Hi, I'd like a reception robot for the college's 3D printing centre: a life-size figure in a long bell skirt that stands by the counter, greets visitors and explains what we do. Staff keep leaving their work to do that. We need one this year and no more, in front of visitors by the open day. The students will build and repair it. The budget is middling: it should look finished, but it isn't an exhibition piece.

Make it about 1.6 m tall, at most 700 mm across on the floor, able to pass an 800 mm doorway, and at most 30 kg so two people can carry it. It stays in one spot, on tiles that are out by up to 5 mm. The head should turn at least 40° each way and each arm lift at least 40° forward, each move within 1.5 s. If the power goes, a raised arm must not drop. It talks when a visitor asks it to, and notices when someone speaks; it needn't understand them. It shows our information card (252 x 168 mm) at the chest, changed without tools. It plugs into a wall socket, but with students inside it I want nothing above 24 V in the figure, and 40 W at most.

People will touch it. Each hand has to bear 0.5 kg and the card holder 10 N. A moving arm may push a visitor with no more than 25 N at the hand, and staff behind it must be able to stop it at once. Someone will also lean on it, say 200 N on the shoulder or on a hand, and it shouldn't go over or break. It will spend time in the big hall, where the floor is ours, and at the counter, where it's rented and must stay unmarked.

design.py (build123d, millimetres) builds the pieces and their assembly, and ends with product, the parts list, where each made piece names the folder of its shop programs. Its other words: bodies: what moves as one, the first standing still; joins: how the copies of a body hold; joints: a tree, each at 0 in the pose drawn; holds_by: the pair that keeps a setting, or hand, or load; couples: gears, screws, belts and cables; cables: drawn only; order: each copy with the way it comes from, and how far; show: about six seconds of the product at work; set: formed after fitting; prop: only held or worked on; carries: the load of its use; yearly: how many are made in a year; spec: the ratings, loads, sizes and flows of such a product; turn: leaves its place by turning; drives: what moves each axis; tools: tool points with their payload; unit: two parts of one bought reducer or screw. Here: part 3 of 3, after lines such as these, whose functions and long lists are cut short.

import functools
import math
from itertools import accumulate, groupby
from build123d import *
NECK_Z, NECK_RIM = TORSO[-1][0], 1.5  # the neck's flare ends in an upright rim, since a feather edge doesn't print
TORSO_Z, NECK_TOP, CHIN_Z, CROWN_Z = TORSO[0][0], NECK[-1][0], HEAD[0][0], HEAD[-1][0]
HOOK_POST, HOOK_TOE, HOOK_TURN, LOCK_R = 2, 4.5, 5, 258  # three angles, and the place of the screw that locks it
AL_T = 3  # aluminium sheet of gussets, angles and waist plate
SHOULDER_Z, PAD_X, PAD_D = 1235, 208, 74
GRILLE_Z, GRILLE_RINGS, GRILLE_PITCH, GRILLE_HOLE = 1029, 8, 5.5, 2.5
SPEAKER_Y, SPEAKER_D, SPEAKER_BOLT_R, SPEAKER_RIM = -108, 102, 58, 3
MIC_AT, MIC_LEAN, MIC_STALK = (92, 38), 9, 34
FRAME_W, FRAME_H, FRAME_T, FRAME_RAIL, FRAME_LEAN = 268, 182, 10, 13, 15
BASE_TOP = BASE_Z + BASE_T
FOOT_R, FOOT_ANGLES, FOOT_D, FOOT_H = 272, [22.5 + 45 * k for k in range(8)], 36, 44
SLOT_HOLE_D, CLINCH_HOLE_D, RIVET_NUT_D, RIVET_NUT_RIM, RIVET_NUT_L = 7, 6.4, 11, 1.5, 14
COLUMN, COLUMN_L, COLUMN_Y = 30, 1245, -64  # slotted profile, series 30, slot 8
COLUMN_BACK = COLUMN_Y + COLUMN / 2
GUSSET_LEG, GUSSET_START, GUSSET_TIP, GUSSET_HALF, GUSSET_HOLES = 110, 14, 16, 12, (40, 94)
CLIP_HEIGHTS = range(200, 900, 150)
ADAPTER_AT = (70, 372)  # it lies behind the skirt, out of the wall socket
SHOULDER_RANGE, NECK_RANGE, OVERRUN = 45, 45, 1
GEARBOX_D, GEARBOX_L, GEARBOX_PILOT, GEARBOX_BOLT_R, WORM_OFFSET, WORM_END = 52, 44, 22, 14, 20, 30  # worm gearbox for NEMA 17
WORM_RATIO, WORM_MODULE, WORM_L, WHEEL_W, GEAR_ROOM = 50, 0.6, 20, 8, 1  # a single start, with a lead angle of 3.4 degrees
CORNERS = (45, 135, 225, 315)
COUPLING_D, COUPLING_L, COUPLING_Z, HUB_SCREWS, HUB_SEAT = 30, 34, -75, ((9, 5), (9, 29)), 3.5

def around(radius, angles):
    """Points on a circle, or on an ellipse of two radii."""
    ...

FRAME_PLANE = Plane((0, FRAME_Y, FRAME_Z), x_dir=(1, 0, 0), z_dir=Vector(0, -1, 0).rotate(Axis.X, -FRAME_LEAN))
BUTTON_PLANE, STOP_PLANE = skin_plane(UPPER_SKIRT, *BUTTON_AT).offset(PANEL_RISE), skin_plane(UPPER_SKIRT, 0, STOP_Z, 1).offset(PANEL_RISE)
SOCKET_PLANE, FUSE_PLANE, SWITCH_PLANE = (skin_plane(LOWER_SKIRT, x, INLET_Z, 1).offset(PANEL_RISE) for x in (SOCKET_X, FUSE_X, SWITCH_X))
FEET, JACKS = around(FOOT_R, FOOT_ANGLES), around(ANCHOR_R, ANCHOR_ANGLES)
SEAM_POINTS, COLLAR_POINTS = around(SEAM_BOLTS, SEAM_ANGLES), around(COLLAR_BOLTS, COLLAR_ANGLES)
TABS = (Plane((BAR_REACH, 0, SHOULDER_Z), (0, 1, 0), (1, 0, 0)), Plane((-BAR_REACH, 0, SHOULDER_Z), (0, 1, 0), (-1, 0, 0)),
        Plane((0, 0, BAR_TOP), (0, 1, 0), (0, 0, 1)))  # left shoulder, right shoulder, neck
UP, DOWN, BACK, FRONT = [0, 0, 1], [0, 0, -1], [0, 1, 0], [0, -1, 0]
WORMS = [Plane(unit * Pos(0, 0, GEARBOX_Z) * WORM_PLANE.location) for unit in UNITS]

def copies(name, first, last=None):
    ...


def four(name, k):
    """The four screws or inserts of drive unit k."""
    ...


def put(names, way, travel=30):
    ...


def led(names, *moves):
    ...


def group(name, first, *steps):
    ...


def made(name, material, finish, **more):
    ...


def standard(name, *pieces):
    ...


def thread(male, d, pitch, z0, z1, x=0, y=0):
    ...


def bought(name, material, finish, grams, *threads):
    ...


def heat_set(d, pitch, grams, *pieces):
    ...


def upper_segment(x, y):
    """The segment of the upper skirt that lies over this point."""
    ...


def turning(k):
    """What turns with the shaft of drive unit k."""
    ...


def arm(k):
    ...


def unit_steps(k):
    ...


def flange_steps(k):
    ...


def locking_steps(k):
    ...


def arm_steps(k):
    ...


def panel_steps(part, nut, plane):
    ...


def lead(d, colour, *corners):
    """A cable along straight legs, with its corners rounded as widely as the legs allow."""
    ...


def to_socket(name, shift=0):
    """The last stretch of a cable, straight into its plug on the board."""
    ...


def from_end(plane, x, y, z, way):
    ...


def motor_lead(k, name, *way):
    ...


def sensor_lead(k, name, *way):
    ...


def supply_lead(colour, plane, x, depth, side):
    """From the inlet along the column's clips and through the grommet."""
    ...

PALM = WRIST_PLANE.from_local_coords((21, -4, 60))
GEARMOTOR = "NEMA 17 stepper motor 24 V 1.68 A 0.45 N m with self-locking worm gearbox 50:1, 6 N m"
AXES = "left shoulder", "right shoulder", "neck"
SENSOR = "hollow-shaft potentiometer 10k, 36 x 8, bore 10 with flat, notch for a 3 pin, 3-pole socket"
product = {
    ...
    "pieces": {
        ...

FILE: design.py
        **made("Tray", "PETG", "grey plastic"), **made("Controller board", "FR4", "green plastic"),
        **standard("ISO4762 M8x20", "Column screw"), **standard("ISO4762 M5x30", "Waist screw"), **standard("ISO4762 M5x14", "Belt screw"),
        **standard("ISO4762 M3x10", "Coupling screw"), **standard("ISO4762 M3x6", "Board screw"), **standard("ISO2338 3x8", "Sensor pin"),
        **standard("ISO7380 M6x10", "Slot screw"), **standard("ISO7380 M6x12", "Tray screw"), **standard("ISO7380 M6x16", "Gusset screw"),
        **standard("ISO7380 M6x20", "Crossbar screw"), **standard("ISO7380 M5x10", "Hem screw", "Angle screw"),
        **standard("ISO7380 M5x12", "Backbone screw"), **standard("ISO7380 M5x14", "Peg screw"), **standard("ISO7040 M6", "Gusset nut"),
        **standard("ISO7380 M4x12", "Seam screw", "Frame screw", "Hatch screw"), **standard("ISO7380 M4x10", "Speaker screw", "Neck screw", "Door screw"),
        **standard("ISO10642 M4x16", "Flange screw"), **standard("ISO10642 M4x12", "Housing screw"),
        **standard("ISO10642 M3x16", "Gearbox screw"), **standard("ISO10642 M3x10", "Adapter screw"),
        **heat_set(5, 0.8, 1.6, "Collar insert", "Belt insert", "Peg insert"), **standard("INSERT M3x6", "Tray insert"),
        **heat_set(4, 0.7, 1.1, "Door insert", "Seam insert", "Speaker insert", "Frame insert", "Hatch insert", "Neck insert", "Flange insert"),
        **standard("ISO4035 M8", "Foot nut"), **standard("ISO4035 M20x1.5", "Jack nut"), **standard("CLINCH M5", "Clinch nut"),
        **standard("DIN6799 12", "E-clip"), **standard("BEARING 6902", "Bearing outer ring", "Bearing inner ring"),
        # Bought parts are drawn by their outsides, with no balls, knurls or terminals
        "Information sheet": {**bought("pink information card 252 x 168", "card", "#eaaabe paint", 14), "prop": True},
        "Levelling foot": bought("levelling foot 36, M8 stud with hex socket, rubber sole", "steel", "black plastic", 30, thread(True, 8, 1.25, FOOT_H, 9)),
        "Rivet nut": {**bought("blind rivet nut M8, flat head, knurled", "steel", "zinc steel", 5, thread(False, 8, 1.25, 5, RIVET_NUT_L)), "set": True},
        "Slot nut": bought("slot nut M6, series 30, slot 8, with spring ball", "steel", "zinc steel", 8, thread(False, 6, 1, -0.7, -7)),
        "Cable clip": bought("cable clip for slot 8", "PA6", "black plastic", 2),
        "Tray sleeve": bought("flanged compression limiter sleeve for M6, 6.6 x 9 x 5", "brass", "brass", 1),
        "Grommet": bought("rubber grommet 30 for 3 mm sheet", "rubber", "black rubber", 4),
        # Case, output and rotor are one unit of 612 g
        "Gearmotor": bought(GEARMOTOR, "steel", "dark grey paint", 440, *[thread(False, 3, 0.5, 0, -7, *p) for p in around(GEARBOX_BOLT_R, CORNERS)]),
        "Gearmotor shaft": bought(GEARMOTOR, "steel", "steel", 65), "Gearmotor rotor": bought(GEARMOTOR, "steel", "steel", 107),
        "Stop pin": bought("hardened dowel pin ISO 8734, 6 m6 x 14", "steel", "steel", 3),
        "Coupling": bought("friction slip coupling 30 x 34 with elastic spider, set to 5 N m, clamping hubs 8 and 10 with flats", "aluminium", "aluminium", 65,
                           *[{"male": False, "d": 3, "pitch": 0.5, "from": [-0.5, y, z], "to": [-7.5, y, z]} for y, z in HUB_SCREWS]),
        "Angle sensor": bought(SENSOR, "aluminium", "black paint", 14), "Sensor hub": bought(SENSOR, "acetal (POM)", "black plastic", 2),
        "Loudspeaker": bought("slim loudspeaker 4 inch, 8 ohm 5 W", "steel", "black paint", 130),
        "Microphone": bought("electret microphone on a gooseneck, M8x1 stud, foam cap", "steel", "black rubber", 22, thread(True, 8, 1, 0, -10)),
        "Microphone nut": bought("panel nut M8x1", "brass", "chrome", 1, thread(False, 8, 1, 0, 3)),
        "Talk button": bought("push button 22 mm, momentary, 24 V 2 A", "PC", "#dc2860 plastic", 22, thread(True, 22, 1, 0, -14)),
        "Emergency stop button": bought("emergency stop button 22 mm, twist release, normally closed, 24 V 6 A", "PC", "red plastic", 45, thread(True, 22, 1, 0, -16)),
        "Button nut": bought("panel nut M22x1", "PA6", "black plastic", 2, thread(False, 22, 1, 0, 4)),
        "Power switch": bought("latching power switch 16 mm, 24 V 5 A", "brass", "chrome", 14, thread(True, 16, 1, 0, -14)),
        "Switch nut": bought("panel nut M16x1", "brass", "chrome", 3, thread(False, 16, 1, 0, 3)),
        "Fuse holder": bought("panel fuse holder 5x20 with fuse 2 A slow", "PA6", "black plastic", 7, thread(True, 12, 1, 0, -12)),
        "Fuse nut": bought("panel nut M12x1", "PA6", "black plastic", 1, thread(False, 12, 1, 0, 3)),
        "Supply socket": bought("DC panel socket 5.5x2.1, 24 V 5 A", "brass", "chrome", 5, thread(True, 8, 1, 0, -10)),
        "Socket nut": bought("panel nut M8x1", "brass", "chrome", 1, thread(False, 8, 1, 0, 3)),
        "Supply plug": bought("DC barrel plug 5.5x2.1", "PVC", "black plastic", 5),
        "Mains adapter": bought("plug-in power adapter 24 V 2 A, double insulated", "PC", "black plastic", 190),
    },
    "bodies": {"frame": [], "left arm": arm(1) + turning(1), "right arm": arm(2) + turning(2), "head": ["Head-1", "Crown-1", *turning(3)],
               **{f"{joint} rotor": [f"Gearmotor rotor-{k}"] for k, joint in enumerate(AXES, 1)}},
    "joins": [
        *[[f"{section} skirt {half}-1", f"{section} skirt side-{k}", "glue"] for section in ("Lower", "Upper") for half in ("front", "back") for k in (1, 2)],  # epoxy
        *[[a, b, "glue"] for k in (1, 2) for a, b in zip(arm(k), arm(k)[1:])], ["Crown-1", "Head-1", "glue"],
        *[[insert, host, "press"] for name, count, host in (("Door insert", 4, "Lower skirt back-1"), ("Belt insert", 6, "Belt-1"), ("Speaker insert", 4, "Torso-1"),
                                                            ("Hatch insert", 4, "Torso-1"), ("Frame insert", 4, "Chest frame-1"), ("Neck insert", 4, "Neck-1"),
                                                            ("Peg insert", 2, "Torso-1"), ("Tray insert", 6, "Tray-1")) for insert in copies(name, 1, count)],
        *[[f"{name}-{k}", upper_segment(*p), "press"] for name, points in (("Seam insert", SEAM_POINTS), ("Collar insert", COLLAR_POINTS)) for k, p in enumerate(points, 1)],
        *[[insert, host, "press"] for k, host in enumerate(("Shoulder ball-1", "Shoulder ball-2", "Head-1"), 1) for insert in four("Flange insert", k)],
        *[[f"Bearing outer ring-{n}", f"Bearing housing-{(n + 1) // 2}", "press"] for n in range(1, 7)],
        *[[f"Sensor pin-{k}", f"Bearing housing-{k}", "press"] for k in (1, 2, 3)],
        *[join for k in (1, 2, 3) for join in ([f"Stop pin-{k}", f"Flange shaft-{k}", "press"], [f"E-clip-{k}", f"Flange shaft-{k}", "snap"],
                                               [f"Coupling-{k}", f"Flange shaft-{k}", "clamp"], [f"Coupling-{k}", f"Gearmotor shaft-{k}", "clamp"])],
        *[[nut, "Waist plate-1", "press"] for nut in copies("Clinch nut", 1, 2)], *[[nut, "Base plate-1", "crimp"] for nut in copies("Rivet nut", 1, len(FEET))],
        *[[clip, "Column-1", "clamp"] for clip in copies("Cable clip", 1, len(CLIP_HEIGHTS))],
        ["Grommet-1", "Waist plate-1", "snap"], ["Information sheet-1", "Chest frame-1", "rests"],
        ["Supply plug-1", "Supply socket-1", "press"],  # it is held by the socket's contact spring
    ],
    "joints": [
        {"name": "left shoulder", "type": "hinge", "on": "frame", "moves": "left arm", "at": [PAD_X, 0, SHOULDER_Z], "axis": [-1, 0, 0], "range": [0, SHOULDER_RANGE],
         "holds_by": ["Gearmotor-1", "Gearmotor shaft-1"]},
        {"name": "right shoulder", "type": "hinge", "on": "frame", "moves": "right arm", "at": [-PAD_X, 0, SHOULDER_Z], "axis": [-1, 0, 0], "range": [0, SHOULDER_RANGE],
         "holds_by": ["Gearmotor-2", "Gearmotor shaft-2"]},
        {"name": "neck", "type": "hinge", "on": "frame", "moves": "head", "at": [0, 0, NECK_TOP], "axis": UP, "range": [-NECK_RANGE, NECK_RANGE]},
        *[{"name": f"{joint} rotor", "type": "hinge", "on": "frame", "moves": f"{joint} rotor", "at": [round(v, 3) for v in worm.origin], "axis": [round(v) for v in worm.z_dir]}
          for joint, worm in zip(AXES, WORMS)],
    ],
    # The worms are right-handed; the left shoulder's unit faces against its joint's axis
    "couples": [{"follows": f"{joint} rotor", "drive": joint, "ratio": way * WORM_RATIO, "between": [f"Gearmotor rotor-{k}", f"Gearmotor shaft-{k}"], "unit": True}
                for k, (joint, way) in enumerate(zip(AXES, (-1, 1, 1)), 1)],
    # At 1 A each gives 0.27 N m, which is 5.4 behind the worm at 40 %. The worm locks itself, so a raised arm stays where it is without current.
    # The coupling slips at 5 N m, below the gearbox's 6, when a visitor moves a hand; the sensor sits on the joint's side of it and keeps the true angle.
    # All screws of the units are set with thread lock.
    "drives": [{"joint": joint, "by": [f"Gearmotor-{k}", f"Gearmotor rotor-{k}"], "rated": 3, "peak": 5, "speed": speed, "brake": False}
               for k, (joint, speed) in enumerate(zip(AXES, (45, 45, 60)), 1)],
    "tools": [{"on": "Left hand-1", "at": list(PALM), "payload_kg": 0.5}, {"on": "Right hand-1", "at": [-PALM.X, PALM.Y, PALM.Z], "payload_kg": 0.5}],
    "carries": [{"on": ["Chest frame-1"], "newtons": 10}],

    # Rails
    #   24 V, 2 A    adapter > supply socket > fuse > power switch > J1, on two 0.75 mm2 wires up the column
    #   ground       socket > J1, and by a green wire to a gusset screw of the base plate
    #   24 V motors  J1 > diode > J2 > emergency stop (normally closed) > J2 > three DRV8825 drivers at 1 A rms a phase, 0.5 A each from the rail
    #   5 V, 1 A     step-down module on the board: controller, angle sensors, MP3 player, microphone stage
    # Loads and inputs
    #   left, neck and right stepper   drivers A2, A3, A4 > J3, J4, J5 > four-core grey cables
    #   their angle sensors (5 V)      J6, J7, J8 > analogue inputs, three-core black cables; no axis needs homing
    #   talk button J9, loudspeaker J10 (1.3 W from the player's bridge), microphone J11; the controller reads the motor rail to see the stop
    # J1 has two poles, J2 three with the middle one empty: neither lead can close a circuit on the other's header.
    # Arms and head are empty, so no cable crosses a joint.
    # At board, motors and sensors each lead ends in a keyed JST plug, which is left undrawn
    "cables": [
        motor_lead(0, "left motor", (32, 72, 1130), (55, 40, 1090)), motor_lead(1, "right motor", (-25, 98, 1212), (-36, 94, 1110)),
        motor_lead(2, "neck motor", (15, 44, 1092)),
        sensor_lead(0, "left sensor", (120, 56, 1170), (42, 44, 1116)), sensor_lead(1, "right sensor", (-120, 56, 1170), (-60, 44, 1116)),
        sensor_lead(2, "neck sensor", (12, 52, 1215), (12, 52, 1140), (-14, 30, 1100)),
        lead(3, "black", (*MIC_AT, NECK_Z - 10), (*MIC_AT, NECK_Z - 19), (107, MIC_AT[1], 1276), (107, MIC_AT[1], 1060), *to_socket("microphone")),
        *[lead(2.2, "orange", *from_end(STOP_PLANE, 5 * side, 0, -42, (0, 0, -40)), (-2 + 2 * side, -1, TORSO_Z - 60), (-2 + 2 * side, -1, TORSO_Z + 16 + 3 * side),
               (-24, 30, 992 + 3 * side), *to_socket("stop", -4 * side)) for side in (-1, 1)],
        *[lead(1.6, colour, (30, SPEAKER_Y + 12, GRILLE_Z + 3 * side), (40 + 2 * side, SPEAKER_Y + 32, GRILLE_Z + 3 * side), (40 + 2 * side, -60, 996), (38 + 2 * side, 22, 996),
               *to_socket("speaker", -1.25 * side)) for side, colour in ((1, "red"), (-1, "black"))],
        *[lead(1.6, "blue", *from_end(BUTTON_PLANE, 4 * side, 0, -36, (0, 0, -30)), (5, -8 + 3 * side, TORSO_Z - 50),
               (5, -8 + 3 * side, TORSO_Z + 20), (-8 + 2 * side, 24, 996), *to_socket("button", -1.25 * side)) for side in (-1, 1)],
        lead(2.2, "red", *from_end(SOCKET_PLANE, 1.5, 0, -16, (0, 0, -36)), *from_end(FUSE_PLANE, -3, 0, -32, (0, 0, -22))[::-1]),
        lead(2.2, "red", *from_end(FUSE_PLANE, 3, 0, -32, (0, 0, -18)), *from_end(SWITCH_PLANE, -3, 0, -28, (0, 0, -20))[::-1]),
        lead(1.6, "green", *from_end(SOCKET_PLANE, -1.5, -1.5, -16, (0, -6, -20)), (10, 90, 46), (0, COLUMN_BACK + GUSSET_HOLES[1], BASE_TOP + AL_T + 3)),
        supply_lead("red", SWITCH_PLANE, 3, 28, -1), supply_lead("black", SOCKET_PLANE, -1.5, 16, 1),
        lead(4.5, "black", *from_end(SOCKET_PLANE, 0, 0, 32, (0, 0, 26)), (110, 352, 40), (170, 300, 2.3), (262, 220, 2.3), (388, 205, 2.3), (383, 140, 2.3),
             (350, 14, 2.3), (262, -6, 2.3), (262, 28, 2.3), (335, 32, 2.3), (370, 89, 8), (330, 205, 8), (250, 290, 2.3), (170, ADAPTER_AT[1], 10),
             (ADAPTER_AT[0] + 44, ADAPTER_AT[1], 16)),
    ],
    "order": [
        {"put": ["Base plate-1"]}, *[put(copies(name, 1, len(FEET)), way, 50) for name, way in (("Rivet nut", DOWN), ("Levelling foot", DOWN), ("Foot nut", UP))],
        put(copies("Anchor jack", 1, len(JACKS)), DOWN, 50), put(copies("Jack nut", 1, len(JACKS)), UP),
        put("Column-1", UP), put("Column screw-1", DOWN),
        *[put(copies("Slot nut", 1, 8)[k::2], UP, COLUMN_L) for k in (0, 1)],
        *[put(clip, UP, COLUMN_L) for clip in copies("Cable clip", 1, len(CLIP_HEIGHTS))], put(copies("Slot nut", 9, 10), UP, 300),
        *[put(nut, UP, 260) for nut in copies("Slot nut", 11, 15)],
        *[step for k, (x, y) in enumerate(around(1, (0, 90, 180, 270)), 1) for step in (
            put(f"Gusset-{k}", (x, y, 0)), put(copies("Slot screw", 2 * k - 1, 2 * k), (x, y, 0), 15))],
        put(copies("Gusset screw", 1, 8), UP, 20), put(copies("Gusset nut", 1, 8), DOWN, 12),
        group("lower skirt", "Lower skirt front-1", put(copies("Lower skirt side", 1, 2), BACK, 80), put("Lower skirt back-1", BACK, 80),
              put(copies("Door insert", 1, 4), BACK, 40), *panel_steps("Supply socket-1", "Socket nut-1", SOCKET_PLANE),
              *panel_steps("Fuse holder-1", "Fuse nut-1", FUSE_PLANE), *panel_steps("Power switch-1", "Switch nut-1", SWITCH_PLANE)),
        group("upper skirt", "Upper skirt front-1", put(copies("Upper skirt side", 1, 2), BACK, 80), put("Upper skirt back-1", BACK, 80),
              put(copies("Seam insert", 1, 8), DOWN), put(copies("Collar insert", 1, 6), UP),
              *panel_steps("Talk button-1", "Button nut-1", BUTTON_PLANE), *panel_steps("Emergency stop button-1", "Button nut-2", STOP_PLANE)),
        group("skirt", "@lower skirt", put("@upper skirt", UP), put(copies("Seam screw", 1, 8), DOWN)),
        {**put("@skirt", UP, COLUMN_L + BASE_TOP), "turn": {"at": [0, 0, 0], "axis": UP, "angle": -HOOK_TURN}}, put("Hem screw-1", UP),
        group("belt", "Belt-1", put(copies("Belt insert", 1, 6), UP)), put("@belt", UP, 410), put(copies("Belt screw", 1, 6), UP, 90), put("Waist ring-1", UP, 340),
        group("waist plate", "Waist plate-1", put("Grommet-1", UP), put(copies("Clinch nut", 1, 2), DOWN, 8)), put("@waist plate", UP, 320),
        put(copies("Waist screw", 1, 6), UP, 40),
        *[step for k, x in ((1, 1), (2, -1)) for step in (put(f"Waist angle-{k}", UP), put(f"Slot screw-{8 + k}", (x, 0, 0)), put(f"Angle screw-{k}", UP))],
        group("torso", "Torso-1", put(copies("Speaker insert", 1, 4), BACK, 250), put(copies("Peg insert", 1, 2), BACK, 180), put(copies("Hatch insert", 1, 4), BACK, 90),
              group("chest frame", "Chest frame-1", put(copies("Frame insert", 1, 4), BACK)), put("@chest frame", FRONT), put(copies("Frame screw", 1, 4), BACK),
              put("Loudspeaker-1", BACK, 250), put(copies("Speaker screw", 1, 4), BACK, 250),
              group("neck", "Neck-1", put(copies("Neck insert", 1, 4), DOWN)), put("@neck", UP), put(copies("Neck screw", 1, 4), DOWN),
              put("Microphone-1", UP), put("Microphone nut-1", DOWN)),
        put("@torso", UP, 320),
        # The torso stands in the waist ring's lip. Its pegs set the crossbar to pads and neck; only then is that clamped to the column, and holds the torso down.
        group("crossbar", "Backbone-1", put("Crossbar-1", BACK), put(copies("Backbone screw", 1, 8), BACK)),
        put("@crossbar", BACK, 200), put(copies("Peg screw", 1, 2), BACK), put(copies("Crossbar screw", 1, 3), BACK),
        *[unit_steps(k) for k in (1, 2, 3)],
        # Each drive unit goes in, and comes out, through the hatch; its screws are reached through pad or neck, with the arm or head drawn out.
        # Its sensor then lifts out of the window, lead and all, while the unit stays in place.
        *[step for k in (1, 2) for step in (led(f"@drive {k}", TABS[k - 1].z_dir * -5.5, (0, 180, 0)), put(four("Housing screw", k), TABS[k - 1].z_dir, 50))],
        *arm_steps(1), *arm_steps(2),
        led("@drive 3", (0, 0, -5.5), (0, 180, 0)), put(four("Housing screw", 3), UP, 90),
        group("head", "Head-1", put("Crown-1", UP), *flange_steps(3)), put("@head", UP, 140), *locking_steps(3),
        group("tray", "Tray-1", put(copies("Tray insert", 1, 6), BACK)), put("@tray", BACK, 180),
        put(copies("Tray sleeve", 1, 2), BACK), put(copies("Tray screw", 1, 2), BACK),
        put("Controller board-1", BACK, 170), put(copies("Board screw", 1, 6), BACK),
        put("Hatch-1", BACK, 60), put(copies("Hatch screw", 1, 4), BACK, 50), put("Skirt door-1", BACK, 60), put(copies("Door screw", 1, 4), BACK),
        put("Information sheet-1", FRAME_PLANE.y_dir, FRAME_H), put("Supply plug-1", SOCKET_PLANE.z_dir), put("Mains adapter-1", UP),
    ],
    "show": [{"move": {"neck": 40, "left shoulder": 45}, "seconds": 1.2}, {"move": {"neck": -40, "left shoulder": 0, "right shoulder": 45}, "seconds": 1.6},
             {"move": {"neck": 0, "left shoulder": 30, "right shoulder": 30}, "seconds": 1.2}, {"move": {"left shoulder": 45, "right shoulder": 45}, "seconds": 0.7},
             {"move": {"left shoulder": 0, "right shoulder": 0}, "seconds": 1.3}],
    "spec": {"grams": 21000,
             "size": [None, None, 1600], "volts": 24, "watts": 40},
}
